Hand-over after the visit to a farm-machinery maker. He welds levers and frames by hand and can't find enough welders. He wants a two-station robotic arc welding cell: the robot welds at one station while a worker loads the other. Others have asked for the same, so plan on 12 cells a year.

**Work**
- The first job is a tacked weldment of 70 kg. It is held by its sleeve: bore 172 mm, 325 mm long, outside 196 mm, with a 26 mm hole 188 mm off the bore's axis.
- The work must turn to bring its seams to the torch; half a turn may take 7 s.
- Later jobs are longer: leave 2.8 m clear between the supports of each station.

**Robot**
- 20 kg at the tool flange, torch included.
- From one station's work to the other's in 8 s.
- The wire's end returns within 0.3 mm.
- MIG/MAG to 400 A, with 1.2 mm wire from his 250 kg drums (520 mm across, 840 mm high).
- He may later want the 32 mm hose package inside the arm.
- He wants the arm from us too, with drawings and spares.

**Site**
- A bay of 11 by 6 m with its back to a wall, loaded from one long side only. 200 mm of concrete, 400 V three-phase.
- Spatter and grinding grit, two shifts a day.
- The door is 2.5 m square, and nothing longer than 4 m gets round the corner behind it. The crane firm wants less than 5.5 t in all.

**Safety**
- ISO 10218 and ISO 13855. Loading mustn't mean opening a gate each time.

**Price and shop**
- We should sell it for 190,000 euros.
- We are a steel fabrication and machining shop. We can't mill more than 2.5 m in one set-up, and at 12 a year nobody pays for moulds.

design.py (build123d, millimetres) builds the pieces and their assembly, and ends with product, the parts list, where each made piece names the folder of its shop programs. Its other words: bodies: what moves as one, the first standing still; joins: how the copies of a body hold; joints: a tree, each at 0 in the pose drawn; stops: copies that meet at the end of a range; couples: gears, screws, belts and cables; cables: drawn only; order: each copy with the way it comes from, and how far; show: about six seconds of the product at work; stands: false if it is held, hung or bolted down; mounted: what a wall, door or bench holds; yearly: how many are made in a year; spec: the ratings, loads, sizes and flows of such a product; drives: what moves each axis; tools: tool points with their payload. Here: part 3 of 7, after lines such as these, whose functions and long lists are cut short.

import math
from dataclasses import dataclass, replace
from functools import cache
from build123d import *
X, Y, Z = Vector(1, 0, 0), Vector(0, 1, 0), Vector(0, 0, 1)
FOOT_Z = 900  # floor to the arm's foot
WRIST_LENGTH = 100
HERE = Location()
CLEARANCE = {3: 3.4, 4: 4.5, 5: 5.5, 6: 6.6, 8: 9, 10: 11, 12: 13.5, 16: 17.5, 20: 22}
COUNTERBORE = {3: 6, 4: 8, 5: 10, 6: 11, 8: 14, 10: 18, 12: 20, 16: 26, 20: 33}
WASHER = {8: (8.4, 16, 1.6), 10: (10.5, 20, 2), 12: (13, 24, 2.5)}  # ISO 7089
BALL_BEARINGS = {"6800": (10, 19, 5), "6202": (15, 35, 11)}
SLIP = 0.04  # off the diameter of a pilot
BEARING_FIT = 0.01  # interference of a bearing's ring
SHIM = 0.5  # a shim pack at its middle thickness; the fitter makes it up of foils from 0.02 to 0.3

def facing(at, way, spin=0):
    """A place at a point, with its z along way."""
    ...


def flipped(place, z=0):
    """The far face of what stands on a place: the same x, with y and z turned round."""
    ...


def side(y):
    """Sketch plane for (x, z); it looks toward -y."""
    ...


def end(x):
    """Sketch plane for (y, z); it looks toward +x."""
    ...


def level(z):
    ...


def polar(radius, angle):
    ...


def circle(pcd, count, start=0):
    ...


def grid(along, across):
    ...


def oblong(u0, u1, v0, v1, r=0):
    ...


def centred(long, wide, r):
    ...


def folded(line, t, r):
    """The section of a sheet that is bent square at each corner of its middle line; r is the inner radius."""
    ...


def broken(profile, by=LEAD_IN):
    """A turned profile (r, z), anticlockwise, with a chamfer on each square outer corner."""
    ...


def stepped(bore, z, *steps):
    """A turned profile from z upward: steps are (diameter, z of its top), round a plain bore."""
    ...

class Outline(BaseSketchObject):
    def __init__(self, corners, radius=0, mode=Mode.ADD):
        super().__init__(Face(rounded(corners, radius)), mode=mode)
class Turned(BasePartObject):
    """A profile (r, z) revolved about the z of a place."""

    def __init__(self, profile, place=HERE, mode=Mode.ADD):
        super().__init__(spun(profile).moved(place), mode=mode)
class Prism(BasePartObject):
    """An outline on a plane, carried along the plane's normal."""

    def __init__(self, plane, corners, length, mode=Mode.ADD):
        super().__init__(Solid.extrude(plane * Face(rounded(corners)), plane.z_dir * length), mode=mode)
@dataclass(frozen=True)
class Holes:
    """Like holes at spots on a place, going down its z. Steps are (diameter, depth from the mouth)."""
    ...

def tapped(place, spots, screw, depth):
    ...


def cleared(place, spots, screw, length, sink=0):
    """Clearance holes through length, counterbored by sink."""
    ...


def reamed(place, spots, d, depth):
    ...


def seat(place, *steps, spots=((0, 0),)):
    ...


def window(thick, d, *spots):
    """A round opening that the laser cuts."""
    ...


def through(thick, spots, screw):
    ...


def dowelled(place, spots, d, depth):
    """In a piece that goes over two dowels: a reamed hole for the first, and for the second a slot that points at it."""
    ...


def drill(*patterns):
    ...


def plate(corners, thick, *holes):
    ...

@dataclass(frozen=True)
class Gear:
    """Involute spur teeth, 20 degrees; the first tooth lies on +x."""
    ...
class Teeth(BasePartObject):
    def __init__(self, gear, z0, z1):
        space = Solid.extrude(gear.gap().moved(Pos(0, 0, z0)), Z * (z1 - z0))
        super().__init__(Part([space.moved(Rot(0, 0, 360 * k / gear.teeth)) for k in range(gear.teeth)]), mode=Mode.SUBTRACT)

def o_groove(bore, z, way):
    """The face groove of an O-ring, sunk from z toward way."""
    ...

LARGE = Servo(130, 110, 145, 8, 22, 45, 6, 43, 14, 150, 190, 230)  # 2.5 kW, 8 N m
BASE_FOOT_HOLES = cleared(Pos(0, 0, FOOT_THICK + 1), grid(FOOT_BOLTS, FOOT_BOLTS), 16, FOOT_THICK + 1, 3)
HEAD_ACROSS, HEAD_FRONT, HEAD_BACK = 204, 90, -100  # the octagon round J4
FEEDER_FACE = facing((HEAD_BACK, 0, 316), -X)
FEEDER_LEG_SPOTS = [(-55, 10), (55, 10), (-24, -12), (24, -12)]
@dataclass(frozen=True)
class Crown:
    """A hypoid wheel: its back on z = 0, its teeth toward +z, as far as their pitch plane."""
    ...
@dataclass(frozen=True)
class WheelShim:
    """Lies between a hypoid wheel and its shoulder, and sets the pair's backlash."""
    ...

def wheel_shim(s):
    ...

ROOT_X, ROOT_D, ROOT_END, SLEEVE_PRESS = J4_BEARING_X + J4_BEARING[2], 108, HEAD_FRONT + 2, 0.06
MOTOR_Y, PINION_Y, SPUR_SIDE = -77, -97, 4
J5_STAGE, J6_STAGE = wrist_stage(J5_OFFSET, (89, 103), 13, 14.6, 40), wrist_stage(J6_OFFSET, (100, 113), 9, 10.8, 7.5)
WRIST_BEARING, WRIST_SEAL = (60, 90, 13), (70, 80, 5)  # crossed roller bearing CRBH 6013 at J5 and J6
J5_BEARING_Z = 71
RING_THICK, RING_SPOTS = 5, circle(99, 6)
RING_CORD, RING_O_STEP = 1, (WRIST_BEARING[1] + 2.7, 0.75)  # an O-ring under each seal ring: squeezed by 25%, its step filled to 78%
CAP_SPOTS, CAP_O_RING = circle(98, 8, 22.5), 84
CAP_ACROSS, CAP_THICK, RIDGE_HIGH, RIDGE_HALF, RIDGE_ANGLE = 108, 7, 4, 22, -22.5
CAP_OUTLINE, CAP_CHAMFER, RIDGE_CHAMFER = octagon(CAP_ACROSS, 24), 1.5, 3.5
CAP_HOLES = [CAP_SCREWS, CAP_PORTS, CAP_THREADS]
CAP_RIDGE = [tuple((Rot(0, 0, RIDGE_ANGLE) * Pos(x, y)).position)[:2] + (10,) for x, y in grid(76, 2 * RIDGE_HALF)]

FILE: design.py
@cache
def make_j5_cap():
    with BuildPart() as cap:
        Prism(level(0), CAP_OUTLINE, CAP_THICK)
        chamfer(cap.edges().group_by(Axis.Z)[-1], CAP_CHAMFER)
        Prism(level(CAP_THICK), CAP_RIDGE, RIDGE_HIGH)
        chamfer(cap.edges().group_by(Axis.Z)[-1], RIDGE_CHAMFER)
        Turned(o_groove(CAP_O_RING, 0, 1), mode=Mode.SUBTRACT)
        drill(*CAP_HOLES)
    return cap.part


SEAL_RING = broken(stepped(WRIST_SEAL[1], -1, (WRIST_BEARING[1] - SLIP, 0), (108, RING_THICK)), 0.3)
SEAL_RING_SCREWS = cleared(Pos(0, 0, RING_THICK), RING_SPOTS, 3, RING_THICK, 3)


@cache
def make_seal_ring():
    """Holds a wrist bearing and its seal. The nip of 0.03 that it is shimmed to is not drawn."""
    with BuildPart() as ring:
        Turned(SEAL_RING)
        drill(SEAL_RING_SCREWS)
    return ring.part


# ================================================================ wrist and J6
# The gears behind J6's hypoid pair have 3 mrad of play at the flange in all
LAY_PINION, FLANGE_GEAR = Gear(1.25, 17, 0.03), Gear(1.25, 55, 0.03)
LAY_Y = -(LAY_PINION.pitch + FLANGE_GEAR.pitch) / 2
# At J6's rated torque the mitre pair carries 6.8 N m: 180 MPa at the root and 1000 on the flank, and 360 and 1400 at the peak.
MITRE, MITRE_FACE, MITRE_TIPS, MITRE_BOSS, MITRE_BORE = Gear(1.5, 20, 0.03), 7, 31.4, 20, 12
# Each gear is pinned on the bench, with a shim that fills the gap to its bearing. The mesh is set afterwards: the seat shims before and behind
# the outer rings move each shaft as a whole, with its gear, by up to 0.4 either way.
MITRE_PIN, MITRE_HUB, MITRE_SHIM, MITRE_ROOM = 23, 27.5, (12.1, 18, SHIM), 32  # from the apex
SEAT_SHIM = (MITRE_ROOM, 34.9, SHIM)
SPRING_PIN = (4, MITRE_BOSS)
# The cross shaft runs in a bearing on either side of its mitre gear, 49 apart. At J6's peak these bear 1.5 and 0.75 kN, and the lay shaft's 2 kN.
LAY_BEARING, NOSE_BEARING = BALL_BEARINGS["6202"], BALL_BEARINGS["6800"]
NOSE_Z = -18  # from the apex
HUB_IN, HUB_OUT, HUB_HALF, HUB_FRONT, HUB_CHAMFER = -25, -64.5, 40, 52, 3
HUB_SIDE = [(HUB_FRONT, -HUB_HALF, 0), (HUB_FRONT, HUB_HALF, 0), (-HUB_HALF, HUB_HALF, HUB_HALF), (-HUB_HALF, -HUB_HALF, HUB_HALF)]
HUB_END = J5_BEARING_Z + WRIST_BEARING[2]
# Both wrist bearings' inner rings are pressed on and clamped. J5's sleeve is ground to leave its ring proud of the hub's end, and the wheel draws that down.
WRIST_JOURNAL, RING_NIP = WRIST_BEARING[0] + 2 * BEARING_FIT, 0.02
J5_SLEEVE_BORE, J5_SLEEVE_END = WRIST_BEARING[0] - SLEEVE_PRESS, J5_BEARING_Z + RING_NIP
J5_SLEEVE = broken(stepped(J5_SLEEVE_BORE, -HUB_OUT, (WRIST_SEAL[0], J5_SLEEVE_END)), 0.8)
CROSS_AXIS = facing((0, 0, 0), -Y)
LAY_AXIS = facing((0, LAY_Y, 0), X)
RING_BOLTS, RING_DOWELS = [(y, way * z) for y, z in ((-56, 25), (-41, 33)) for way in (1, -1)], [(-37, 21), (-37, -21)]
J6_CROWN_Z = 110
J5_CROWN = Crown(29, 64, 80, 3, -PINION_Y - J5_STAGE.pitch / 2 - HUB_END - SHIM, 80, cleared(Pos(0, 0, 3), circle(46, 8, 22.5), 4, 3), circle(46, 2))
J6_CROWN = Crown(10, 38, 54, 4, J6_CROWN_Z + PINION_Y - J6_STAGE.pitch / 2, 45, cleared(flipped(HERE), circle(20, 6), 3, 4))
J5_SHIM = WheelShim(J5_CROWN.bore, 72, (cleared(Pos(0, 0, SHIM), J5_CROWN.holes.spots, 4, SHIM), window(SHIM, CLEARANCE[4], *J5_CROWN.dowels)))
J6_SHIM = WheelShim(J6_CROWN.bore + 0.2, 28, (cleared(Pos(0, 0, SHIM), J6_CROWN.holes.spots, 3, SHIM),))
NOSE_END = HUB_END + LAY_Y - NOSE_Z  # deep in the hub
NOSE_RELIEF = (16, NOSE_END + 0.5)  # only the nose bearing's outer ring touches the floor of its seat
WRIST_HUB_HOLES = [
    seat(
        CROSS_AXIS * Pos(0, 0, HUB_END), (LAY_BEARING[1], LAY_BEARING[2] + 2 * SHIM), (MITRE_ROOM, NOSE_END - NOSE_BEARING[2]), (NOSE_BEARING[1] - BEARING_FIT, NOSE_END),
        NOSE_RELIEF
    ),
    tapped(CROSS_AXIS * Pos(0, 0, HUB_END), J5_CROWN.holes.spots, 4, 11),
    reamed(CROSS_AXIS * Pos(0, 0, HUB_END), J5_CROWN.dowels, 4, 9.5),
    seat(LAY_AXIS * Pos(0, 0, HUB_FRONT), (LAY_BEARING[1], HUB_FRONT - MITRE_HUB + SHIM), (MITRE_ROOM, HUB_FRONT - 11), (26, HUB_FRONT - 8)),
    tapped(end(HUB_FRONT).location, RING_BOLTS, 4, 12),
    reamed(end(HUB_FRONT).location, RING_DOWELS, 3, 7),
]


@cache
def make_wrist_hub():
    """The one-sided wrist's cheek: turns on J5 and holds the mitre pair."""
    with BuildPart() as hub:
        Prism(side(HUB_IN), HUB_SIDE, HUB_IN - HUB_OUT)
        chamfer(hub.faces().sort_by(Axis.Y)[-1].edges().sort_by(Axis.X)[:-1], HUB_CHAMFER)
        Turned(broken(stepped(0, -HUB_OUT - 1, (WRIST_JOURNAL, HUB_END))), CROSS_AXIS)
        drill(*WRIST_HUB_HOLES)
    return hub.part

@cache
def make_j5_sleeve():
    with BuildPart() as sleeve:
        Turned(J5_SLEEVE)
    return sleeve.part


@cache
def make_j5_wheel_shim():
    return wheel_shim(J5_SHIM)


@cache
def make_j6_wheel_shim():
    return wheel_shim(J6_SHIM)


RING_D, RING_FRONT, J6_BEARING_X, FLANGE_GEAR_X, J6_REAR_SEAL = 116, 86, 72, 59, (55, 62, 4)
REAR_SEAL_X = HUB_FRONT + 1.5  # it goes in from the front, against a lip that closes the joint face behind it
REAR_SEAL_MOUTH = REAR_SEAL_X + J6_REAR_SEAL[2]
RING_SCREWS = cleared(end(RING_FRONT).location, RING_BOLTS, 4, RING_FRONT - HUB_FRONT, 19)
WRIST_RING_HOLES = [
    seat(end(RING_FRONT).location, RING_O_STEP, (WRIST_BEARING[1], RING_FRONT - J6_BEARING_X), (80, RING_FRONT - REAR_SEAL_MOUTH)),
    seat(end(REAR_SEAL_MOUTH).location, J6_REAR_SEAL[1:], (-2 * HUB_IN, REAR_SEAL_MOUTH - HUB_FRONT + 0.5)),
    tapped(end(RING_FRONT).location, RING_SPOTS, 3, 8),
    RING_SCREWS,
    seat(flipped(LAY_AXIS, HUB_FRONT), (25, 19)),
    *dowelled(flipped(end(HUB_FRONT).location), RING_DOWELS, 3, 7),
]


@cache
def make_wrist_ring():
    """Carries the hollow flange. It lies on the hub with flange sealant, and clamps the lay shaft's bearings."""
    with BuildPart() as ring:
        with BuildSketch(end(HUB_FRONT)):
            Circle(RING_D / 2)
            Outline(oblong(HUB_OUT, 0, -HUB_HALF, HUB_HALF, 8))
        extrude(amount=RING_FRONT - HUB_FRONT)
        fillet([e for e in ring.edges().filter_by(Axis.X) if abs(abs(e.center().Z) - HUB_HALF) < 1e-3 and e.center().Y > HUB_OUT + 10], 12)
        drill(*WRIST_RING_HOLES)
    return ring.part


MITRE_PIN_HOLE = Holes(facing((MITRE_BORE / 2, 0, MITRE_PIN), X), [(0, 0)], ((SPRING_PIN[0], MITRE_BORE + 1),))
MITRE_SEAT, LAY_JOURNAL = ((MITRE_BORE - 0.02, MITRE_HUB),), LAY_BEARING[0] + BEARING_FIT
CROSS_FLANGE, LAY_SHOULDER = J6_CROWN_Z - J6_CROWN.web - SHIM + LAY_Y, HUB_FRONT - SHIM
CROSS_SHAFT = broken(
    stepped(
        0, NOSE_Z + 0.5, (NOSE_BEARING[0] - BEARING_FIT, NOSE_Z + NOSE_BEARING[2] + 0.5), *MITRE_SEAT, (LAY_JOURNAL, MITRE_HUB + LAY_BEARING[2]),
        (18, CROSS_FLANGE - 7), (J6_SHIM.outside, CROSS_FLANGE), (J6_CROWN.bore - 0.02, CROSS_FLANGE + 3.5)
    ),
    0.3
)
CROSS_THREADS = tapped(Pos(0, 0, CROSS_FLANGE), J6_CROWN.holes.spots, 3, 8)
LAY_SHAFT = broken(stepped(0, 12, *MITRE_SEAT, (LAY_JOURNAL, LAY_SHOULDER), (17.5, FLANGE_GEAR_X - 1), (LAY_PINION.outside, FLANGE_GEAR_X + 11)), 0.3)
LAY_SPACER = broken(stepped(30, MITRE_HUB + LAY_BEARING[2], (LAY_BEARING[1] - 0.1, LAY_SHOULDER - LAY_BEARING[2])), 0.3)
# A hollow wrist has a flange of its own, outside ISO 9409-1: bore 50, pilot 88, and eight M4 and a 4 mm dowel on 78
FLANGE_GEAR_BORE, FLANGE_BORE, FLANGE_D, FLANGE_SPOTS, FLANGE_DOWEL = 56, 50, 88, circle(78, 8), [polar(39, 22.5)]
FLANGE_PRESS = 0.08  # on ground seats, shrunk on: holds 140 N m at the least, three times the peak
FLANGE_GEAR_BLANK = broken(stepped(FLANGE_GEAR_BORE, FLANGE_GEAR_X, (FLANGE_GEAR.outside, FLANGE_GEAR_X + 10), (65, J6_BEARING_X)), 0.3)
FLANGE_TAIL, FLANGE_STEP = REAR_SEAL_X + 0.5, J6_BEARING_X + 0.5  # the step lies inside the bearing, so the gear goes home on its inner ring
TOOL_FLANGE = broken(
    stepped(
        FLANGE_BORE, FLANGE_TAIL, (J6_REAR_SEAL[0], FLANGE_GEAR_X - 1), (FLANGE_GEAR_BORE + FLANGE_PRESS, FLANGE_STEP),
        (WRIST_JOURNAL, J6_BEARING_X + WRIST_BEARING[2]), (WRIST_SEAL[0], RING_FRONT + RING_THICK + 0.5), (FLANGE_D, WRIST_LENGTH)
    ),
    0.3
)
FLANGE_THREADS, FLANGE_DOWEL_HOLE = tapped(Pos(0, 0, WRIST_LENGTH), FLANGE_SPOTS, 4, 10), reamed(Pos(0, 0, WRIST_LENGTH), FLANGE_DOWEL, 4, 6)


@cache
def make_mitre_gear():
    """Apex at the origin, hub toward +z."""
    m, r = MITRE.module, MITRE.pitch / 2
    virtual = Gear(MITRE.module, MITRE.teeth * math.sqrt(2), MITRE.backlash)
    heel = lambda rise: (r + rise * math.sqrt(0.5), r - rise * math.sqrt(0.5))
    toe = lambda rise: tuple((1 - MITRE_FACE / math.hypot(r, r)) * c for c in heel(rise))
    half_space = lambda radius: math.radians(180 / virtual.teeth - virtual.half_tooth(radius)) * radius
    flank = [(k * m, half_space(virtual.pitch / 2 + k * m)) for k in (-1.25, -0.8, -0.4, 0, 0.5, 1.1)]
    space = [Vector(heel(rise)[0], way * half, heel(rise)[1]) for way in (1, -1) for rise, half in flank[::way]]
    back, boss = MITRE_HUB - MITRE_SHIM[2], MITRE_BOSS / 2
    with BuildPart() as gear:
        Turned([(MITRE_BORE / 2, toe(-2 * m)[1]), toe(-2 * m), toe(m), heel(m), heel(-2.5 * m), (boss, heel(-2.5 * m)[1]), (boss, back), (MITRE_BORE / 2, back)])
        Turned(stepped(0, 0, (MITRE_TIPS, back)), mode=Mode.INTERSECT)
        with PolarLocations(0, MITRE.teeth):
            add(Solid.make_loft([Wire.make_polygon([p * f for p in space]) for f in (0.6, 1.05)]), mode=Mode.SUBTRACT)
        with Locations(facing((0, 0, MITRE_PIN), X)):
            Cylinder(SPRING_PIN[0] / 2, MITRE_BOSS + 2, mode=Mode.SUBTRACT)
    return gear.part


@cache
def make_cross_shaft():
    """Takes the J6 drive along the J5 axis. The wrist's own gears are packed with grease for life."""
    with BuildPart() as shaft:
        Turned(CROSS_SHAFT)
        drill(MITRE_PIN_HOLE, CROSS_THREADS)
    return shaft.part


@cache
def make_lay_shaft():
    """From the mitre pair to the flange's gear."""
    with BuildPart() as shaft:
        Turned(LAY_SHAFT)
        Teeth(LAY_PINION, FLANGE_GEAR_X - 1, FLANGE_GEAR_X + 11)
        drill(MITRE_PIN_HOLE)
    return shaft.part


@cache
def make_lay_spacer():
    with BuildPart() as spacer:
        Turned(LAY_SPACER)
    return spacer.part


@cache
def make_flange_gear():
    with BuildPart() as gear:
        Turned(FLANGE_GEAR_BLANK)
        Teeth(FLANGE_GEAR, FLANGE_GEAR_X, FLANGE_GEAR_X + 10)
    return gear.part


@cache
def make_tool_flange():
    """Hardened and ground where its two seals run."""
    with BuildPart() as flange:
        Turned(TOOL_FLANGE)
        drill(FLANGE_THREADS, FLANGE_DOWEL_HOLE)
    return flange.part


# ================================================================ welding tool
TOOL = facing((0, 0, 0), X, 90)  # on the flange: z outward, x toward the torch
ADAPTER_LONG, EXTENSION_END, GUARD_END = 14, 182, 268
EXTENSION_SPOTS = circle(55, 8, 22.5)
ADAPTER = broken([(FLANGE_D / 2 + 0.05, -6), (48, -6), (48, 8), (45, ADAPTER_LONG), (18, ADAPTER_LONG), (18, 0), (FLANGE_D / 2 + 0.05, 0)])
ADAPTER_SCREWS = cleared(Pos(0, 0, ADAPTER_LONG), FLANGE_THREADS.spots, 4, ADAPTER_LONG, 6)
ADAPTER_THREADS = tapped(Pos(0, 0, ADAPTER_LONG), EXTENSION_SPOTS, 4, ADAPTER_LONG + 1.5)
ADAPTER_DOWEL = reamed(flipped(HERE), [(x, -y) for x, y in FLANGE_DOWEL], 4, 7)
EXTENSION = broken(stepped(0, ADAPTER_LONG - 4, (35.9, ADAPTER_LONG), (66, ADAPTER_LONG + 8), (44, EXTENSION_END)))
EXTENSION_SCREWS = cleared(Pos(0, 0, ADAPTER_LONG + 8), EXTENSION_SPOTS, 4, 8)
EXTENSION_BORE = Holes(flipped(HERE, ADAPTER_LONG - 4), [(0, 0)], ((25, 152), (CLEARANCE[12], EXTENSION_END - ADAPTER_LONG + 5)), "drill", 12, 152)
EXTENSION_DOWEL = reamed(Pos(0, 0, EXTENSION_END), [(15, 0)], 4, 7)
GUARD_SOCKET = Rot(0, 0, 112.5) * facing((42, 0, EXTENSION_END + 24), X)  # of its switch
GUARD_SPOTS = circle(34, 3, 60)
GUARD_THREADS = [tapped(flipped(HERE, EXTENSION_END), [(0, 0)], 12, 24), tapped(Pos(0, 0, GUARD_END), GUARD_SPOTS, 6, 14)]
TORCH_OFFSET, TORCH_TILT, CLAMP_BORE, CLAMP_D, CLAMP_THICK, GUARD_NOSE = 92, 15, 56, 76, 26, 48
HOLDER = Pos(0, 0, GUARD_END) * Rot(0, -TORCH_TILT, 0) * Pos(0, 0, -8)  # its z is the torch's
ON_GUARD = HOLDER.inverse() * Pos(0, 0, GUARD_END)
CLAMP_EAR, SLIT = (24, 22), 2  # how far the ears stand out, and their width
HOLDER_SCREWS = cleared(ON_GUARD * Pos(0, 0, 26), GUARD_SPOTS, 6, 26, 16)
HOLDER_SEAT = seat(flipped(ON_GUARD, -16), (GUARD_NOSE + 1, 16))
CLAMP_FACE = facing((TORCH_OFFSET + CLAMP_BORE / 2 + 16, -CLAMP_EAR[1] / 2, CLAMP_THICK / 2), -Y)
CLAMP_SCREW = cleared(CLAMP_FACE * Pos(0, 0, 4), [(0, 0)], 6, CLAMP_EAR[1] / 2 + 4, 4.5)
HOLDER_HOLES = [
    seat(Pos(TORCH_OFFSET, 0, CLAMP_THICK), (CLAMP_BORE, CLAMP_THICK)), HOLDER_SEAT, HOLDER_SCREWS, CLAMP_SCREW,
    tapped(CLAMP_FACE, [(0, 0)], 6, CLAMP_EAR[1] + 2)
]
TORCH = HOLDER * Pos(TORCH_OFFSET, 0, 0)
TORCH_BACK, NECK_BEND, NECK_ANGLE, NOZZLE_TIP = -215, 170, 22, 104
NECK_ROOT, NECK_THREAD = 96, (20, 76)  # where the neck leaves its union nut; size and start of its thread
NOZZLE = Pos(0, 0, NECK_BEND) * Rot(0, -NECK_ANGLE, 0)


@cache
def make_adapter():
    """Insulates the torch from the arm."""
    with BuildPart() as adapter:
        Turned(ADAPTER)
        drill(ADAPTER_SCREWS, ADAPTER_THREADS, ADAPTER_DOWEL)
    return adapter.part


@cache
def make_extension():
    with BuildPart() as tube:
        Turned(EXTENSION)
        drill(EXTENSION_BORE, EXTENSION_SCREWS, EXTENSION_DOWEL)
    return tube.part


@cache
def make_guard():
    """Spring-seated collision guard with its bellows."""
    z = EXTENSION_END
    bellows = [(r, z + 50 + 3 * k) for k, r in enumerate((30, 34, 29, 33, 28, 32, GUARD_NOSE / 2))]
    with BuildPart() as guard:
        Turned([(0, z), (30, z), (35, z + 5), (35, z + 49), *bellows, (GUARD_NOSE / 2, GUARD_END), (0, GUARD_END)])
        with Locations(GUARD_SOCKET):
            Box(14, 14, 14, align=(Align.CENTER, Align.CENTER, Align.MAX))
        drill(*GUARD_THREADS, reamed(flipped(HERE, z), EXTENSION_DOWEL.spots, 4, 7))
    return guard.part


@cache
def make_torch_holder():
    with BuildPart() as holder:
        with BuildSketch() as plan:
            Circle(31)
            Rectangle(TORCH_OFFSET, 40, align=(Align.MIN, Align.CENTER))
            with Locations((TORCH_OFFSET, 0)):
                Circle(CLAMP_D / 2)
                Rectangle(CLAMP_BORE / 2 + CLAMP_EAR[0], CLAMP_EAR[1], align=(Align.MIN, Align.CENTER))
            fillet([v for v in plan.vertices() if 0 < v.X < TORCH_OFFSET + CLAMP_D / 2 and abs(v.Y) > 1], 6.5)
        extrude(amount=CLAMP_THICK)
        Prism(level(0), oblong(TORCH_OFFSET, TORCH_OFFSET + CLAMP_D, -SLIT / 2, SLIT / 2), CLAMP_THICK, mode=Mode.SUBTRACT)
        drill(*HOLDER_HOLES)
    return holder.part


@cache
def make_torch():
    """Liquid-cooled torch: spring guard, handle and union nut."""
    coils = [(24 - 2 * (k % 2), TORCH_BACK + 4 * k) for k in range(32)]
    with BuildPart() as torch:
        Turned(
            [
                (0, TORCH_BACK), *coils, (25, -80), (26, -62), (34, -30), (34, 0), (CLAMP_BORE / 2, 0), (CLAMP_BORE / 2, CLAMP_THICK + 2),
                (26, CLAMP_THICK + 2), (26, 50), (19, 52), (18, 72), (15, 74), (14, NECK_ROOT), (NECK_THREAD[0] / 2, NECK_ROOT),
                (NECK_THREAD[0] / 2, NECK_THREAD[1]), (0, NECK_THREAD[1])
            ][::-1]
        )
        with BuildSketch(level(CLAMP_THICK + 4)):
            with PolarLocations(27, 16):
                Circle(3)
        extrude(amount=22, mode=Mode.SUBTRACT)
    return torch.part


@cache
def make_torch_neck():
    """Swan neck with gas nozzle, contact tip and the wire's stick-out."""
    with BuildPart() as neck:
        Turned(stepped(0, NECK_THREAD[1] + 1, (NECK_THREAD[0], NECK_ROOT), (24, NECK_ROOT + 4), (18, NECK_BEND)))
        with Locations((0, 0, NECK_BEND)):
            Sphere(9.3)
        Turned(
            [
                (0, 0), (9, 0), (9, 40), (12, 42), (12, NOZZLE_TIP - 20), (9.5, NOZZLE_TIP), (8, NOZZLE_TIP), (8, NOZZLE_TIP - 20), (3, NOZZLE_TIP - 20),
                (3, NOZZLE_TIP - 1), (0.6, NOZZLE_TIP - 1), (0.6, NOZZLE_TIP + 15), (0, NOZZLE_TIP + 15)
            ],
            NOZZLE
        )
    return neck.part


FEEDER_THICK, FEEDER_RADIUS, FEEDER_WIDE, FEEDER_LEG, FEEDER_BED, FEEDER_BEND = 6, 8, 150, 68, 280, 53
FEEDER_KNEE = Vector(HEAD_BACK, 0, 274)  # where the undersides of leg and bed meet
FEEDER_SEAT = Pos(FEEDER_KNEE) * Rot(0, FEEDER_BEND - 90, 0) * Pos(-170, 0, FEEDER_THICK)
FEEDER_SPOTS = grid(160, 110)
FEEDER_LEG_HOLES = cleared(FEEDER_FACE * Pos(0, 0, FEEDER_THICK), FEEDER_LEG_SPOTS, 8, FEEDER_THICK)
FEEDER_BED_HOLES = cleared(flipped(FEEDER_SEAT, -FEEDER_THICK), FEEDER_SPOTS, 6, FEEDER_THICK)
FEEDER_THREADS = tapped(flipped(HERE), FEEDER_SPOTS, 6, 14)
FEEDER_SIZE, WIRE_Z = (230, 180, 185), 105


@cache
def make_feeder_bracket():
    t, knee = FEEDER_THICK, Vector(FEEDER_KNEE.X, FEEDER_KNEE.Z)
    down, up = Vector(*polar(1, 270 - FEEDER_BEND)), Vector(*polar(1, 180 - FEEDER_BEND))
    inner = knee + Vector(-t, t * math.tan(math.radians(FEEDER_BEND / 2)))
    corners = [
        (knee, FEEDER_RADIUS + t), (knee + Y * FEEDER_LEG, 0), (knee + Y * FEEDER_LEG - X * t, 0), (inner, FEEDER_RADIUS),
        (knee + down * FEEDER_BED + up * t, 0), (knee + down * FEEDER_BED, 0)
    ]
    with BuildPart() as bracket:
        Prism(side(FEEDER_WIDE / 2), [(c.X, c.Y, r) for c, r in corners], FEEDER_WIDE)
        drill(FEEDER_LEG_HOLES, FEEDER_BED_HOLES)
    return bracket.part


@cache
def make_feeder():
    """Four-roll wire feeder with its motor, encoder and gas valve."""
    long, wide, high = FEEDER_SIZE
    with BuildPart() as feeder:
        Prism(side(wide / 2), [(-long / 2, 0, 8), (long / 2, 0, 8), (long / 2, high, 10), (-40, high, 20), (-long / 2, high - 55, 20)], wide)
        chamfer(feeder.faces().filter_by(Axis.Y).edges(), 6)
        Turned(broken(stepped(0, 0, (96, 26)), 5), facing((-10, wide / 2, 85), Y))
        Turned(broken(stepped(0, 0, (56, 22), (44, 70)), 2), facing((long / 2, 0, WIRE_Z), X))
        Turned(broken(stepped(0, 0, (20, 30))), facing((-long / 2, -50, WIRE_Z - 30), -X))
        Prism(side(-wide / 2), oblong(-70, 80, 30, 130, 10), -2, mode=Mode.SUBTRACT)
        drill(FEEDER_THREADS)
    return feeder.part


# ================================================================ platform and track
# Sawn lengths: width, height, wall (0 for flat bar), length. Each stands on z = 0 of its own.
# The platform travels in parts: four track modules, four column frames and the screen. Each is welded and then machined, and they are bolted and dowelled on site.
MIDDLE, MODULE, BED_Y, BED_BOX, FACING = 1590, 2240, 260, 160, 2  # FACING comes off a plate that carries a precision part
MODULE_XS = [MIDDLE + MODULE * (k - 1.5) for k in range(4)]
ANCHOR, SLEEPER, SLEEPER_PITCH = (320, 160, 12), (200, 100, 6), 1580
SLEEPER_XS, SLEEPER_Z = [x + way * SLEEPER_PITCH / 2 for x in MODULE_XS for way in (-1, 1)], ANCHOR[2] + SLEEPER[1] / 2
SHORT_SLEEPER, MIDDLE_SLEEPER, SCREEN_SLEEPER, LONG_SLEEPER = ((*SLEEPER, length) for length in (920, 1900, 2450, 3350))
PLATFORM_TOP = ANCHOR[2] + SLEEPER[1]
BED_Z = PLATFORM_TOP + BED_BOX / 2
SPLICE, SPLICE_SPAN, SPLICE_DOWEL = (300, BED_BOX, 20 - FACING), 250, (12, 32)  # two plates stand face to face, and each bolts into the other
SPLICE_OUTLINE, SPLICE_Y = centred(*SPLICE[:2], 10), -SHORT_SLEEPER[3] / 2 - SPLICE[2]
SPLICE_SCREW, SPLICE_THREAD = cleared(Pos(0, 0, SPLICE[2]), [(-SPLICE_SPAN / 2, -10)], 20, SPLICE[2]), through(SPLICE[2], [(SPLICE_SPAN / 2, -10)], 20)
SPLICE_DOWEL_HOLES = reamed(Pos(0, 0, SPLICE[2]), [(way * SPLICE_SPAN / 2, 50) for way in (-1, 1)], SPLICE_DOWEL[0], SPLICE[2] + 2)
BED_BEAM, SEAT_BAR = (BED_BOX, BED_BOX, 8, MODULE - 2 * SPLICE[2]), (120, 25, 0, MODULE - 2)
LANE_DEEP, LANE_THREAD = 3, 16  # a module's lanes are milled in one set-up; the rib that they leave is the reference edge of rail and rack
SEAT_TOP = PLATFORM_TOP + BED_BOX + SEAT_BAR[1] - LANE_DEEP
RAIL_Y, RAIL, TRACK_LONG, RAIL_PITCH = 290, (34, 29), len(MODULE_XS) * MODULE, 80  # size 35 profile rail
# Each rail is a matched set of two long lengths and a short one, laid on site. They bridge the modules' joints and butt against one reference edge;
# the two sets run opposite ways, so that no two blocks cross a butt at once
RAIL_LONG = 3120
SHORT_RAIL = TRACK_LONG - 2 * RAIL_LONG
GUIDE_HIGH, GUIDE, GUIDE_X = 55, (112, 70), 330
RACK_Y, RACK_SIZE, TRACK_PINION, PINION_X = 200, 30, Gear(3, 20, 0.12), 324
# The rack is five like lengths of whole pitches. Each ends in the middle of a tooth space, a little short, and a toothed gauge across the joint sets
# the pitch while it is screwed down. One spacing of screws fits both a length and a module, so the seats are all alike too
TOOTH_PITCH, RACK_TEETH, RACK_COUNT, RACK_GAP, RACK_PITCH = math.pi * TRACK_PINION.module, 186, 5, 0.2, MODULE / 23
RACK_LONG = RACK_TEETH * TOOTH_PITCH
RACK_SCREW_Y = RACK_Y + 19
STROKE = (MIDDLE - 4000, MIDDLE + 4000)
# The carriage, 950 kg at 0.8 m/s, brings 300 J to a buffer, which gives 40 mm under 15 kN.
BUFFER, BUFFER_STUD, BUFFER_Z, STRIKER = (80, 80), (12, 24), 212, (80, 80, 4, 180)
STOP_PLATE = (2 * BED_Y - BED_BOX, 128, 25)  # between the bed's beams
STOP_OUTLINE = centred(*STOP_PLATE[:2], 0)


def spaced(middle, length, pitch):
    return [middle - length / 2 + pitch * (k + 0.5) for k in range(round(length / pitch))]


def rail_holes(long):
    return cleared(Pos(0, 0, RAIL[1]), [(x, 0) for x in spaced(long / 2, long, RAIL_PITCH)], 8, RAIL[1], 12)


RACK_HOLES = cleared(Pos(0, RACK_SCREW_Y, RACK_SIZE), [(x, 0) for x in spaced(0, RACK_LONG, RACK_PITCH)], 8, RACK_SIZE, 9)
RACK_SCREWS = replace(RACK_HOLES, spots=[(x, 0) for x in spaced(MIDDLE, RACK_COUNT * len(RACK_HOLES.spots) * RACK_PITCH, RACK_PITCH)])  # in the seats' threads
RAIL_CAP = (COUNTERBORE[8] + 0.04, 3.5)  # closes each of the rail's counterbores flush, so that the blocks' scrapers wipe an unbroken face
GUIDE_THREADS = tapped(Pos(0, 0, GUIDE_HIGH), grid(50, 50), 8, 13)
STOP_THREAD = through(STOP_PLATE[2], [(0, BUFFER_Z - BED_Z)], BUFFER_STUD[0])


def lying(x, y, z, way):
    """A sawn length that starts at a point and runs level along way, its height upward."""
    return Plane((x, y, z), x_dir=Z.cross(way), z_dir=way).location


STOPS = [lying(x + way * (STRIKER[0] / 2 + BUFFER[1]), 0, BED_Z, X * way) for x, way in zip(STROKE, (-1, 1))]
LANE_FLOOR = Plane((0, SEAT_BAR[1] / 2 - LANE_DEEP, SEAT_BAR[3] / 2), x_dir=Z, z_dir=Y)  # on a seat: x along the track, y across it


def lane(y0, y1):
    return oblong(-MODULE / 2, MODULE / 2, min(y0, y1), max(y0, y1))


def lane_threads(y, pitch):
    return tapped(LANE_FLOOR.location, [(x, y) for x in spaced(0, MODULE, pitch)], 8, LANE_THREAD)


RAIL_SEAT_LANES, RACK_SEAT_LANES = ([lane(way * (RAIL_Y - RAIL[0] / 2 - BED_Y), way * SEAT_BAR[0] / 2)] for way in (-1, 1))
RAIL_SEAT_HOLES, RACK_SEAT_HOLES = ([lane_threads(way * (RAIL_Y - BED_Y), RAIL_PITCH)] for way in (-1, 1))
RACK_SEAT_LANES.append(lane(RACK_Y - BED_Y, RACK_Y + RACK_SIZE - BED_Y))
RACK_SEAT_HOLES.append(lane_threads(RACK_SCREW_Y - BED_Y, RACK_PITCH))

# Three rows of sheets keep spatter and grit off the track, and the deck passes 4 above them. One stands between the arc and the near rail.
# The other two box in the rack, but for the slot in which the pinion's shaft runs, and stand before the far rail
SHEET_PITCH = MODULE // 2
SHEET_THICK, SHEET_RADIUS, SHEET_LONG, SHEET_TAB, SHEET_XS = 1.5, 2, SHEET_PITCH - 4, 60, (-400, 400)
SHEET_SCREW_XS = [middle + x for middle in spaced(0, MODULE, SHEET_PITCH) for x in SHEET_XS]  # along a module
SHEET_FOOT, SHEET_SCREW_Z, SHEET_TOP, HOOD_SCREW_Y = BED_Z + 20, BED_Z + 40, SEAT_TOP + 49 - SHEET_THICK / 2, 244
SHEET_HEM = PLATFORM_TOP + BED_BOX + 2  # over the splice plates
BEAM_SIDES = [way * BED_Y - (BED_BOX + SHEET_THICK) / 2 for way in (-1, 1)]


@dataclass(frozen=True)
class Guard:
    """Its middle line (y, z); the point of that at which it is screwed on; and the one up to which only tabs are left of it."""

    line: list
    screwed: tuple
    tabs: tuple = None

    def holes(self):
        leg = (Vector(0, *self.line[1]) - Vector(0, *self.line[0])).normalized()
        out = Z if leg.Y else -Y
        return cleared(facing(Vector(0, *self.screwed) + out * (SHEET_THICK / 2), out), [(x, 0) for x in SHEET_XS], 5, SHEET_THICK)

    def gaps(self):
        """From x to x, between the tabs."""
        edges = [-SHEET_PITCH / 2, *(x + way * SHEET_TAB / 2 for x in SHEET_XS for way in (-1, 1)), SHEET_PITCH / 2]
        return list(zip(edges[::2], edges[1::2])) if self.tabs else []


RAIL_GUARD = Guard(
    [(BEAM_SIDES[0], SHEET_FOOT), (BEAM_SIDES[0], SHEET_TOP), (-RAIL_Y - GUIDE[1] / 2 - 4, SHEET_TOP)], (BEAM_SIDES[0], SHEET_SCREW_Z), (BEAM_SIDES[0], SHEET_HEM)
)
TRAY_Y, TRAY_Z, SLOT_YS = 133, SHEET_HEM + SHEET_THICK / 2, (149, 196)
RACK_GUARD = Guard(
    [(BEAM_SIDES[1], SHEET_FOOT), (BEAM_SIDES[1], TRAY_Z), (TRAY_Y, TRAY_Z), (TRAY_Y, SHEET_TOP), (SLOT_YS[0], SHEET_TOP)], (BEAM_SIDES[1], SHEET_SCREW_Z), (168, TRAY_Z)
)
HOOD_Y, HOOD_Z = RACK_Y + RACK_SIZE + 2 + SHEET_THICK / 2, SEAT_TOP + LANE_DEEP + SHEET_THICK / 2
RACK_HOOD = Guard([(HOOD_SCREW_Y + 8, HOOD_Z), (HOOD_Y, HOOD_Z), (HOOD_Y, SHEET_TOP), (SLOT_YS[1], SHEET_TOP)], (HOOD_SCREW_Y, HOOD_Z))
BED_BEAM_THREADS = tapped(facing((-BED_BOX / 2, SHEET_SCREW_Z - BED_Z, BED_BEAM[3] / 2), -X), [(0, x) for x in SHEET_SCREW_XS], 5, BED_BEAM[2] + 2)
RACK_SEAT_HOLES.append(tapped(LANE_FLOOR.offset(LANE_DEEP).location, [(x, HOOD_SCREW_Y - BED_Y) for x in SHEET_SCREW_XS], 5, 11))


def sawn(wide, high, wall, length, *holes):
    """Box section to EN 10219, or flat bar."""
    with BuildPart() as bar:
        with BuildSketch():
            Outline(oblong(-wide / 2, wide / 2, -high / 2, high / 2, 2 * wall))
            if wall:
                RectangleRounded(wide - 2 * wall, high - 2 * wall, wall, mode=Mode.SUBTRACT)
        extrude(amount=length)
        drill(*holes)
    return bar.part


ANCHOR_HOLES = [window(ANCHOR[2], 22, (-130, 0), (130, 0))]  # for M20 floor anchors
ANCHOR_OUTLINE = centred(*ANCHOR[:2], 15)
LEVELLING_LONG = 30  # these screws stand on the floor and level the platform, which is then grouted
LEVELLING_HOLES = replace(through(ANCHOR[2], [(135, 52), (-135, 52)], 12), sink=ANCHOR[2] - LEVELLING_LONG)


@cache
def make_anchor_plate():
    return plate(ANCHOR_OUTLINE, ANCHOR[2], *ANCHOR_HOLES, LEVELLING_HOLES)


@cache
def make_long_sleeper():
    return sawn(*LONG_SLEEPER)


@cache
def make_middle_sleeper():
    return sawn(*MIDDLE_SLEEPER)


def make_screen_sleeper():
    return sawn(*SCREEN_SLEEPER)


@cache
def make_short_sleeper():
    return sawn(*SHORT_SLEEPER)


@cache
def make_bed_beam():
    return sawn(*BED_BEAM, BED_BEAM_THREADS)


def track_guard(g):
    with BuildPart() as sheet:
        Prism(end(-SHEET_LONG / 2), folded(g.line, SHEET_THICK, SHEET_RADIUS), SHEET_LONG)
        for x0, x1 in g.gaps():
            (y0, z0), (y1, z1) = g.line[0], g.tabs
            notch = oblong(y0 - SHEET_THICK, y0 + SHEET_THICK, z0, z1) if y1 == y0 else oblong(y1, y0 + SHEET_THICK, z0, z1 + SHEET_THICK)
            Prism(end(x0), notch, x1 - x0, mode=Mode.SUBTRACT)
        drill(g.holes())
    return sheet.part


@cache
def make_rail_guard():
    return track_guard(RAIL_GUARD)


@cache
def make_rack_guard():
    """Grit falls out between its tabs."""
    return track_guard(RACK_GUARD)


@cache
def make_rack_hood():
    return track_guard(RACK_HOOD)


@cache
def make_splice_plate():
    return plate(SPLICE_OUTLINE, SPLICE[2], SPLICE_SCREW, SPLICE_THREAD, SPLICE_DOWEL_HOLES)


def seat_bar(lanes, holes):
    with BuildPart() as bar:
        Prism(level(0), centred(*SEAT_BAR[:2], 0), SEAT_BAR[3])
        for corners in lanes:
            Prism(LANE_FLOOR, corners, LANE_DEEP, mode=Mode.SUBTRACT)
        drill(*holes)
    return bar.part


@cache
def make_rail_seat():
    return seat_bar(RAIL_SEAT_LANES, RAIL_SEAT_HOLES)


@cache
def make_rack_seat():
    return seat_bar(RACK_SEAT_LANES, RACK_SEAT_HOLES)


@cache
def make_stop_plate():
    return plate(STOP_OUTLINE, STOP_PLATE[2], STOP_THREAD)


def make_striker():
    """Hangs under the deck and meets the buffers."""
    return sawn(*STRIKER)


@cache
def make_buffer():
    with BuildPart() as buffer:
        Turned(broken(stepped(0, -BUFFER[1], (BUFFER[0], 0), BUFFER_STUD), 1))
    return buffer.part


def rail_section(play):
    half, high = RAIL[0] / 2 + play, RAIL[1] + play
    flank = [(half, 0), (half, 9), (half - 4, 13), (half - 4, 17), (half, 21), (half, high - 3), (half - 3, high)]
    return flank + [(-y, z) for y, z in flank[::-1]]


@cache
def make_rail(long):
    with BuildPart() as rail:
        Prism(end(0), rail_section(0), long)
        drill(rail_holes(long))
    return rail.part


@cache
def make_rail_cap():
    with BuildPart() as cap:
        Turned(broken(stepped(0, -RAIL_CAP[1], (RAIL_CAP[0], 0)), 0.3))
    return cap.part


@cache
def make_guide_block():
    long, wide = GUIDE
    with BuildPart() as block:
        Prism(end(-long / 2), oblong(-wide / 2, wide / 2, 8, GUIDE_HIGH), long)
        Prism(end(-long / 2), rail_section(0.04), long, mode=Mode.SUBTRACT)
        drill(GUIDE_THREADS)
    return block.part


@cache
def make_rack():
    m, slope, half = TRACK_PINION.module, math.tan(math.radians(20)), (RACK_LONG - RACK_GAP) / 2
    tip, root, floor, back = TOOTH_PITCH / 4 - m * slope, TOOTH_PITCH / 4 + 1.25 * m * slope, RACK_Y + 2.25 * m, RACK_Y + RACK_SIZE
    teeth = [(x + dx, y) for x in spaced(0, RACK_LONG, TOOTH_PITCH) for dx, y in ((-root, floor), (-tip, RACK_Y), (tip, RACK_Y), (root, floor))]
    with BuildPart() as rack:
        with BuildSketch():
            Polygon((-half, floor), *teeth, (half, floor), (half, back), (-half, back), align=None)
        extrude(amount=RACK_SIZE)
        drill(RACK_HOLES)
    return rack.part


# The energy chain runs behind the track: a steel-link chain, its lower run in a trough. Its upper run rides on three rollers, and is nowhere free for more than 2.1 m.
CHAIN_Y, CHAIN_X, CHAIN_LANES, CHAIN_RUN, CHAIN_STRAIGHT = 1000, 380, (-32, 32), 50, 4100  # x of its moving end; its two compartments
CHAIN_END, CHAIN_ARM, CHAIN_ARM_Y = (70, 120, 54), (80, 40, 5, 740), 380  # the arms are welded into the sleepers' ends
TROUGH, TROUGH_THICK, TROUGH_RADIUS, TROUGH_END = (2100, 130, 80), 3, 4, 60
TROUGH_Z = ANCHOR[2] + SLEEPER[2] + CHAIN_ARM[1]
CHAIN_SCREWS = cleared(Pos(0, 0, CHAIN_END[2]), [(-22, 0), (22, 0)], 5, CHAIN_END[2], CHAIN_END[2] - 16)
CHAIN_ARM_THREADS = tapped(facing((0, CHAIN_ARM[1] / 2, CHAIN_Y - CHAIN_ARM_Y), Y), CHAIN_SCREWS.spots, 5, CHAIN_ARM[2] + 2)
TROUGH_HOLES = cleared(Pos(TROUGH_END, 0, TROUGH_THICK), CHAIN_SCREWS.spots, 5, TROUGH_THICK)


@cache
def make_chain_arm():
    return sawn(*CHAIN_ARM, CHAIN_ARM_THREADS)


@cache
def make_chain_trough():
    (long, wide, high), t, r = TROUGH, TROUGH_THICK, TROUGH_RADIUS
    half = wide / 2
    with BuildPart() as trough:
        Prism(end(0), [(-half - t, high), (-half - t, 0, r + t), (half + t, 0, r + t), (half + t, high), (half, high), (half, t, r), (-half, t, r), (-half, high)], long)
        drill(TROUGH_HOLES)
    return trough.part


@cache
def make_chain_end():
    """The chain's end bracket, which takes the pull off the cables."""
    long, wide, high = CHAIN_END
    with BuildPart() as bracket:
        Prism(level(0), centred(long, wide, 4), high)
        with BuildSketch(end(0)):
            with Locations(*[(y, high / 2) for y in CHAIN_LANES]):
                Circle(CHAIN_RUN / 2)
        extrude(amount=long, both=True, mode=Mode.SUBTRACT)
        drill(CHAIN_SCREWS)
    return bracket.part


# ================================================================ carriage
DECK_Z, DECK_THICK = SEAT_TOP + GUIDE_HIGH - FACING, 20
DECK_TOP = DECK_Z + DECK_THICK
DECK = [(-795, -560, 15), (-620, -560, 30), (-440, -370, 60), (420, -370, 30), (420, 900, 15), (-795, 900, 30)]
GUIDES = grid(2 * GUIDE_X, 2 * RAIL_Y)
# Milled after welding; the blocks on the rack's side are pushed against the inner wall of their pockets.
GUIDE_POCKETS = [oblong(x - GUIDE[0] / 2 - 8, x + GUIDE[0] / 2 + 8, y - GUIDE[1] / 2 - 3 * (y < 0), y + GUIDE[1] / 2 + 3, 6) for x, y in GUIDES]
TRACK_AXIS = Pos(PINION_X, RACK_Y + TRACK_PINION.module - TRACK_PINION.pitch / 2, 0)
DRUM_AT, WELDER_AT, CLEANER_AT = (-525, 265), (-320, 720), (-735, -480)
PEDESTAL, POST_BOX, FOOT_PLATE, TOP_PLATE, PEDESTAL_BOLTS = 380, 50, (460, 15), (400, 25 - FACING), grid(280, 420)
PEDESTAL_POST = (POST_BOX, POST_BOX, 5, FOOT_Z - TOP_PLATE[1] - DECK_TOP - FOOT_PLATE[1])
WELDER_SPOTS = grid(600, 240)
DECK_GUIDE_SCREWS = cleared(Pos(0, 0, DECK_THICK), [(x + u, y + v) for x, y in GUIDES for u, v in GUIDE_THREADS.spots], 8, DECK_THICK, 9)

DECK_WELDER_SCREWS = cleared(flipped(Pos(*WELDER_AT)), WELDER_SPOTS, 8, DECK_THICK)
BOX_AT = ((210, 480), (SLEEPER_XS[3], -700), (SLEEPER_XS[4], -700))  # the terminal boxes of deck and platform, and the return switch
BOX_LUGS, BOX_PLATE = grid(130, 220), (170, 320, 10)
EARTH_SPOTS = ((130, -40), (0, 142))  # from each box to its earth screw
TERMINAL_BOX = (160, 190, 130)
TERMINAL_SCREWS = cleared(Pos(0, 0, 3), BOX_LUGS, 6, 3)
BOX_PLATE_OUTLINE, BOX_PLATE_HOLES = centred(*BOX_PLATE[:2], 10), through(BOX_PLATE[2], [*BOX_LUGS, EARTH_SPOTS[1]], 6)
# The gearbox stands on a slotted plate that slides 3 either way across the track. A jack screw behind it sets the pinion's backlash, takes up wear
# and bears the 2.9 kN that part the teeth; four screws then clamp the plate, and hold 24 kN by friction, three times the drive's peak
GEARBOX_PLATE, PLATE_SLOT, SLOT_SPOTS = (184, 160, 12), (12, 18), grid(154, 110)
GEARBOX_PLATE_OUTLINE = centred(*GEARBOX_PLATE[:2], 8)
GEARBOX_PLATE_SLOTS = [oblong(x - PLATE_SLOT[0] / 2, x + PLATE_SLOT[0] / 2, y - PLATE_SLOT[1] / 2, y + PLATE_SLOT[1] / 2, 5) for x, y in SLOT_SPOTS]
GEARBOX_PLATE_PILOT = seat(Pos(0, 0, GEARBOX_PLATE[2]), (LARGE.spigot + SLIP, GEARBOX_PLATE[2] + 0.5))
GEARBOX_PLATE_THREADS = through(GEARBOX_PLATE[2], LARGE.spots(), LARGE.screw)
SLOT_SCREWS = cleared(Pos(0, 0, GEARBOX_PLATE[2] + WASHER[10][2]), SLOT_SPOTS, 10, GEARBOX_PLATE[2])
JACK_BLOCK, JACK_GAP, JACK_SCREW = (40, 20, 0, 25), 7, (8, 30)
JACK_THREAD = replace(
    tapped(facing((0, -JACK_BLOCK[1] / 2, 7), -Y), [(0, 0)], JACK_SCREW[0], JACK_BLOCK[1] + 3), sink=JACK_BLOCK[1] + JACK_GAP - JACK_SCREW[1]
)
DECK_OPENING = window(DECK_THICK, LARGE.spigot + 10, tuple(TRACK_AXIS.position)[:2])
# A pump on the deck meters grease to the four blocks and, through its hollow axle, to a felt pinion that rolls in the rack
LUBRICATOR, LUBRICATOR_AT, LUBRICATOR_FOOT, GREASE_HOLE_X = (110, 60, 196), (330, -120), 4, 250  # across, height of the pump, height in all
LUBRICATOR_SCREWS = cleared(Pos(0, 0, LUBRICATOR_FOOT), [(0, -65), (0, 65)], 6, LUBRICATOR_FOOT)
FELT_PINION, FELT_WIDE, FELT_AXLE, FELT_THREAD = Gear(TRACK_PINION.module, 18, 0.2), 30, 12, 10
FELT_AT = (PINION_X - 60 * math.pi * FELT_PINION.module, RACK_Y + FELT_PINION.module - FELT_PINION.pitch / 2)
DECK_HOLES = [
    through(DECK_THICK, [(BOX_AT[0][0] + x, BOX_AT[0][1] + y) for x, y in [*BOX_LUGS, EARTH_SPOTS[0]]], 6),
    DECK_GUIDE_SCREWS,
    DECK_WELDER_SCREWS,
    tapped(TRACK_AXIS * Pos(0, 0, DECK_THICK), SLOT_SPOTS, 10, DECK_THICK + 3),
    tapped(Pos(*LUBRICATOR_AT, DECK_THICK), LUBRICATOR_SCREWS.spots, 6, 12),
    through(DECK_THICK, [FELT_AT], FELT_THREAD),
    cleared(Pos(0, 0, DECK_THICK), grid(2 * GREASE_HOLE_X, 2 * RAIL_Y), 8, DECK_THICK),
    through(DECK_THICK, PEDESTAL_BOLTS, 16),
]
FOOT_PLATE_HOLES = cleared(Pos(0, 0, FOOT_PLATE[1]), PEDESTAL_BOLTS, 16, FOOT_PLATE[1])
FOOT_PLATE_OUTLINE, TOP_PLATE_OUTLINE = (centred(across, across, 15) for across, _ in (FOOT_PLATE, TOP_PLATE))
TOP_PLATE_THREADS, TOP_PLATE_WINDOW = through(TOP_PLATE[1], BASE_FOOT_HOLES.spots, 16), window(TOP_PLATE[1], 180)
PANEL_OUTLINE, PANEL_THICK, PANEL_BACK = centred(PEDESTAL - 2 * POST_BOX - 2, PEDESTAL_POST[3] - 6, 3), 6, PEDESTAL / 2 - 18
PANEL_STRIP, PANEL_ROWS = (30, 8, 0, PEDESTAL_POST[3]), (-204, 0, 204)  # the panels are screwed to strips on the posts
PANEL_STRIP_X = (PEDESTAL - PANEL_STRIP[0]) / 2 - POST_BOX
PANEL_SCREWS = cleared(Pos(0, 0, PANEL_THICK), [(way * PANEL_STRIP_X, y) for way in (1, -1) for y in PANEL_ROWS], 6, PANEL_THICK)
PANEL_THREADS = tapped(facing((0, -PANEL_STRIP[1] / 2, PANEL_STRIP[3] / 2), -Y), [(0, y) for y in PANEL_ROWS], 6, PANEL_STRIP[1] + 2)
# The chain's moving end hangs under a driver that is welded on the deck, so that nothing of the carriage lies beneath the upper run
DRIVER_Y, DRIVER_THICK, DRIVER_RADIUS = 870, 10, 16  # y of its back
DRIVER_HIGH, DRIVER_REACH = CHAIN_END[2] + DRIVER_THICK, CHAIN_Y + CHAIN_END[1] / 2 - DRIVER_Y
DRIVER_THREADS = tapped(Pos(0, CHAIN_Y - DRIVER_Y, DRIVER_HIGH), CHAIN_SCREWS.spots, 5, DRIVER_THICK + 2)
# Each roller stands out from a post behind the chain, one of them over the fixed end. The moving end passes clear, and the chain settles on them
ROLLER, ROLLER_FLANGE, ROLLER_DROP = (80, CHAIN_END[1] + 6), (100, 8), 3  # across and wide; the tread lies so far under the moving end
ROLLER_AXLE, ROLLER_COLLAR, ROLLER_THREAD, ROLLER_POST = 20, (28, 10), 16, (50, 20, 0, 295)  # the axle's thread takes medium threadlocker
ROLLER_LONG, ROLLER_Z = ROLLER[1] + 2 * ROLLER_FLANGE[1], DECK_TOP - ROLLER_DROP - ROLLER[0] / 2
ROLLER_POST_Y = CHAIN_Y + ROLLER_LONG / 2 + ROLLER_COLLAR[1] + ROLLER_POST[1] / 2
ROLLER_POST_THREAD = tapped(facing((0, -ROLLER_POST[1] / 2, ROLLER_Z - TROUGH_Z), -Y), [(0, 0)], ROLLER_THREAD, ROLLER_POST[1] + 4)


def make_chain_driver():
    t, r, wide = DRIVER_THICK, DRIVER_RADIUS, CHAIN_END[0]
    section = [(0, 0), (t, 0), (t, DRIVER_HIGH - t, r), (DRIVER_REACH, DRIVER_HIGH - t), (DRIVER_REACH, DRIVER_HIGH), (0, DRIVER_HIGH, r + t)]
    with BuildPart() as driver:
        Prism(end(-wide / 2), section, wide)
        drill(DRIVER_THREADS)
    return driver.part


@cache
def make_roller_post():
    return sawn(*ROLLER_POST, ROLLER_POST_THREAD)


@cache
def make_roller_axle():
    """Its collar bears on the post at z = 0; a key in its free end screws it in."""
    top = ROLLER_COLLAR[1] + ROLLER_LONG
    with BuildPart() as axle:
        Turned(broken(stepped(0, -ROLLER_POST[1], (ROLLER_THREAD, 0), ROLLER_COLLAR, (ROLLER_AXLE, top + 0.1), (ROLLER_COLLAR[0], top + 3))))
        with BuildSketch(level(top + 3)):
            RegularPolygon(ROLLER_AXLE / 4, 6, major_radius=False)
        extrude(amount=-10, mode=Mode.SUBTRACT)
    return axle.part


@cache
def make_chain_roller():
    """With its two sealed bearings; the cones of its flanges lead the chain in."""
    bore, tread, rim, wide, long = ROLLER_AXLE / 2 + 0.04, ROLLER[0] / 2, ROLLER_FLANGE[0] / 2, ROLLER_FLANGE[1], ROLLER_LONG
    with BuildPart() as roller:
        Turned(broken([(bore, 0), (rim, 0), (rim, wide / 2), (tread, wide), (tread, long - wide), (rim, long - wide / 2), (rim, long), (bore, long)]))
    return roller.part


def make_deck():
    with BuildPart() as deck:
        Prism(level(0), DECK, DECK_THICK)
        for corners in GUIDE_POCKETS:
            Prism(level(0), corners, FACING, mode=Mode.SUBTRACT)
        drill(DECK_OPENING, *DECK_HOLES)
    return deck.part


def make_gearbox_plate():
    with BuildPart() as slide:
        with BuildSketch():
            Outline(GEARBOX_PLATE_OUTLINE)
            for corners in GEARBOX_PLATE_SLOTS:
                Outline(corners, mode=Mode.SUBTRACT)
        extrude(amount=GEARBOX_PLATE[2])
        drill(GEARBOX_PLATE_PILOT, GEARBOX_PLATE_THREADS)
    return slide.part


def make_jack_block():
    return sawn(*JACK_BLOCK, JACK_THREAD)


def make_lubricator():
    """Piston pump with five outlets, under its grease cartridge."""
    across, pump, high = LUBRICATOR
    with BuildPart() as unit:
        Prism(level(0), centred(60, across + 40, 8), LUBRICATOR_FOOT)
        Prism(level(0), centred(across, across, 12), pump)
        Turned(broken(stepped(0, pump, (across - 4, pump + 16), (across - 14, high)), 3))
        drill(LUBRICATOR_SCREWS)
    return unit.part


def make_felt_axle():
    with BuildPart() as axle:
        Turned(broken(stepped(3, TRACK_PINION_Z - 3, (18, TRACK_PINION_Z), (FELT_AXLE, TRACK_PINION_Z + FELT_WIDE + 0.1), (16, DECK_Z), (FELT_THREAD, DECK_TOP))))
        for way in (1, -1):  # spanner flats
            Prism(end(way * 6.5), oblong(-8, 8, DECK_Z - 14, DECK_Z - 4), way * 2, mode=Mode.SUBTRACT)
    return axle.part


def make_felt_pinion():
    with BuildPart() as pinion:
        Turned(stepped(FELT_AXLE + 0.08, 0, (FELT_PINION.outside, FELT_WIDE)))
        Teeth(FELT_PINION, 0, FELT_WIDE)
    return pinion.part


@cache
def make_box_plate():
    return plate(BOX_PLATE_OUTLINE, BOX_PLATE[2], BOX_PLATE_HOLES)


@cache
def make_terminal_box():
    """The cables and hoses end at keyed plugs and couplings in its walls, which are not drawn."""
    long, wide, high = TERMINAL_BOX
    with BuildPart() as box:
        Prism(level(0), centred(long, BOX_LUGS[0][1] * 2 + 20, 6), 3)
        Prism(level(3), centred(long - 4, wide - 4, 6), high - 23)
        Prism(level(high - 20), centred(long, wide, 8), 20)
        drill(TERMINAL_SCREWS)
    return box.part


def make_pedestal_foot():
    return plate(FOOT_PLATE_OUTLINE, FOOT_PLATE[1], FOOT_PLATE_HOLES)


def make_pedestal_top():
    return plate(TOP_PLATE_OUTLINE, TOP_PLATE[1], TOP_PLATE_WINDOW, TOP_PLATE_THREADS)


@cache
def make_pedestal_post():
    return sawn(*PEDESTAL_POST)


@cache
def make_pedestal_panel():
    return plate(PANEL_OUTLINE, PANEL_THICK, PANEL_SCREWS)


@cache
def make_pedestal_strip():
    return sawn(*PANEL_STRIP, PANEL_THREADS)


# The track's planetary gearbox stands on its plate, its shaft downward; z is the floor's.
TRACK_RATIO, TRACK_SHAFT, TRACK_KEY, TRACK_KEYWAY = 16, 32, 10, 19.3
GEARBOX_Z, GEARBOX_NOSE = DECK_TOP + GEARBOX_PLATE[2], 30
TRACK_PINION_Z, TRACK_PINION_WIDE, TRACK_MOTOR_Z = SEAT_TOP + 2, 32, GEARBOX_Z + 150
TRACK_MOTOR = flipped(TRACK_AXIS * Rot(0, 0, 45), TRACK_MOTOR_Z)
GEARBOX_SCREWS = cleared(Pos(0, 0, GEARBOX_Z + LARGE.flange), LARGE.spots(), 8, LARGE.flange)
GEARBOX_THREADS = tapped(Pos(0, 0, TRACK_MOTOR_Z), circle(LARGE.pcd, 4), 8, 19)
TRACK_SHAFT_END = tapped(flipped(HERE, TRACK_PINION_Z + 0.5), [(0, 0)], 10, 22)
TRACK_PINION_BLANK = broken(stepped(TRACK_SHAFT, 0, (TRACK_PINION.outside, TRACK_PINION_WIDE)))
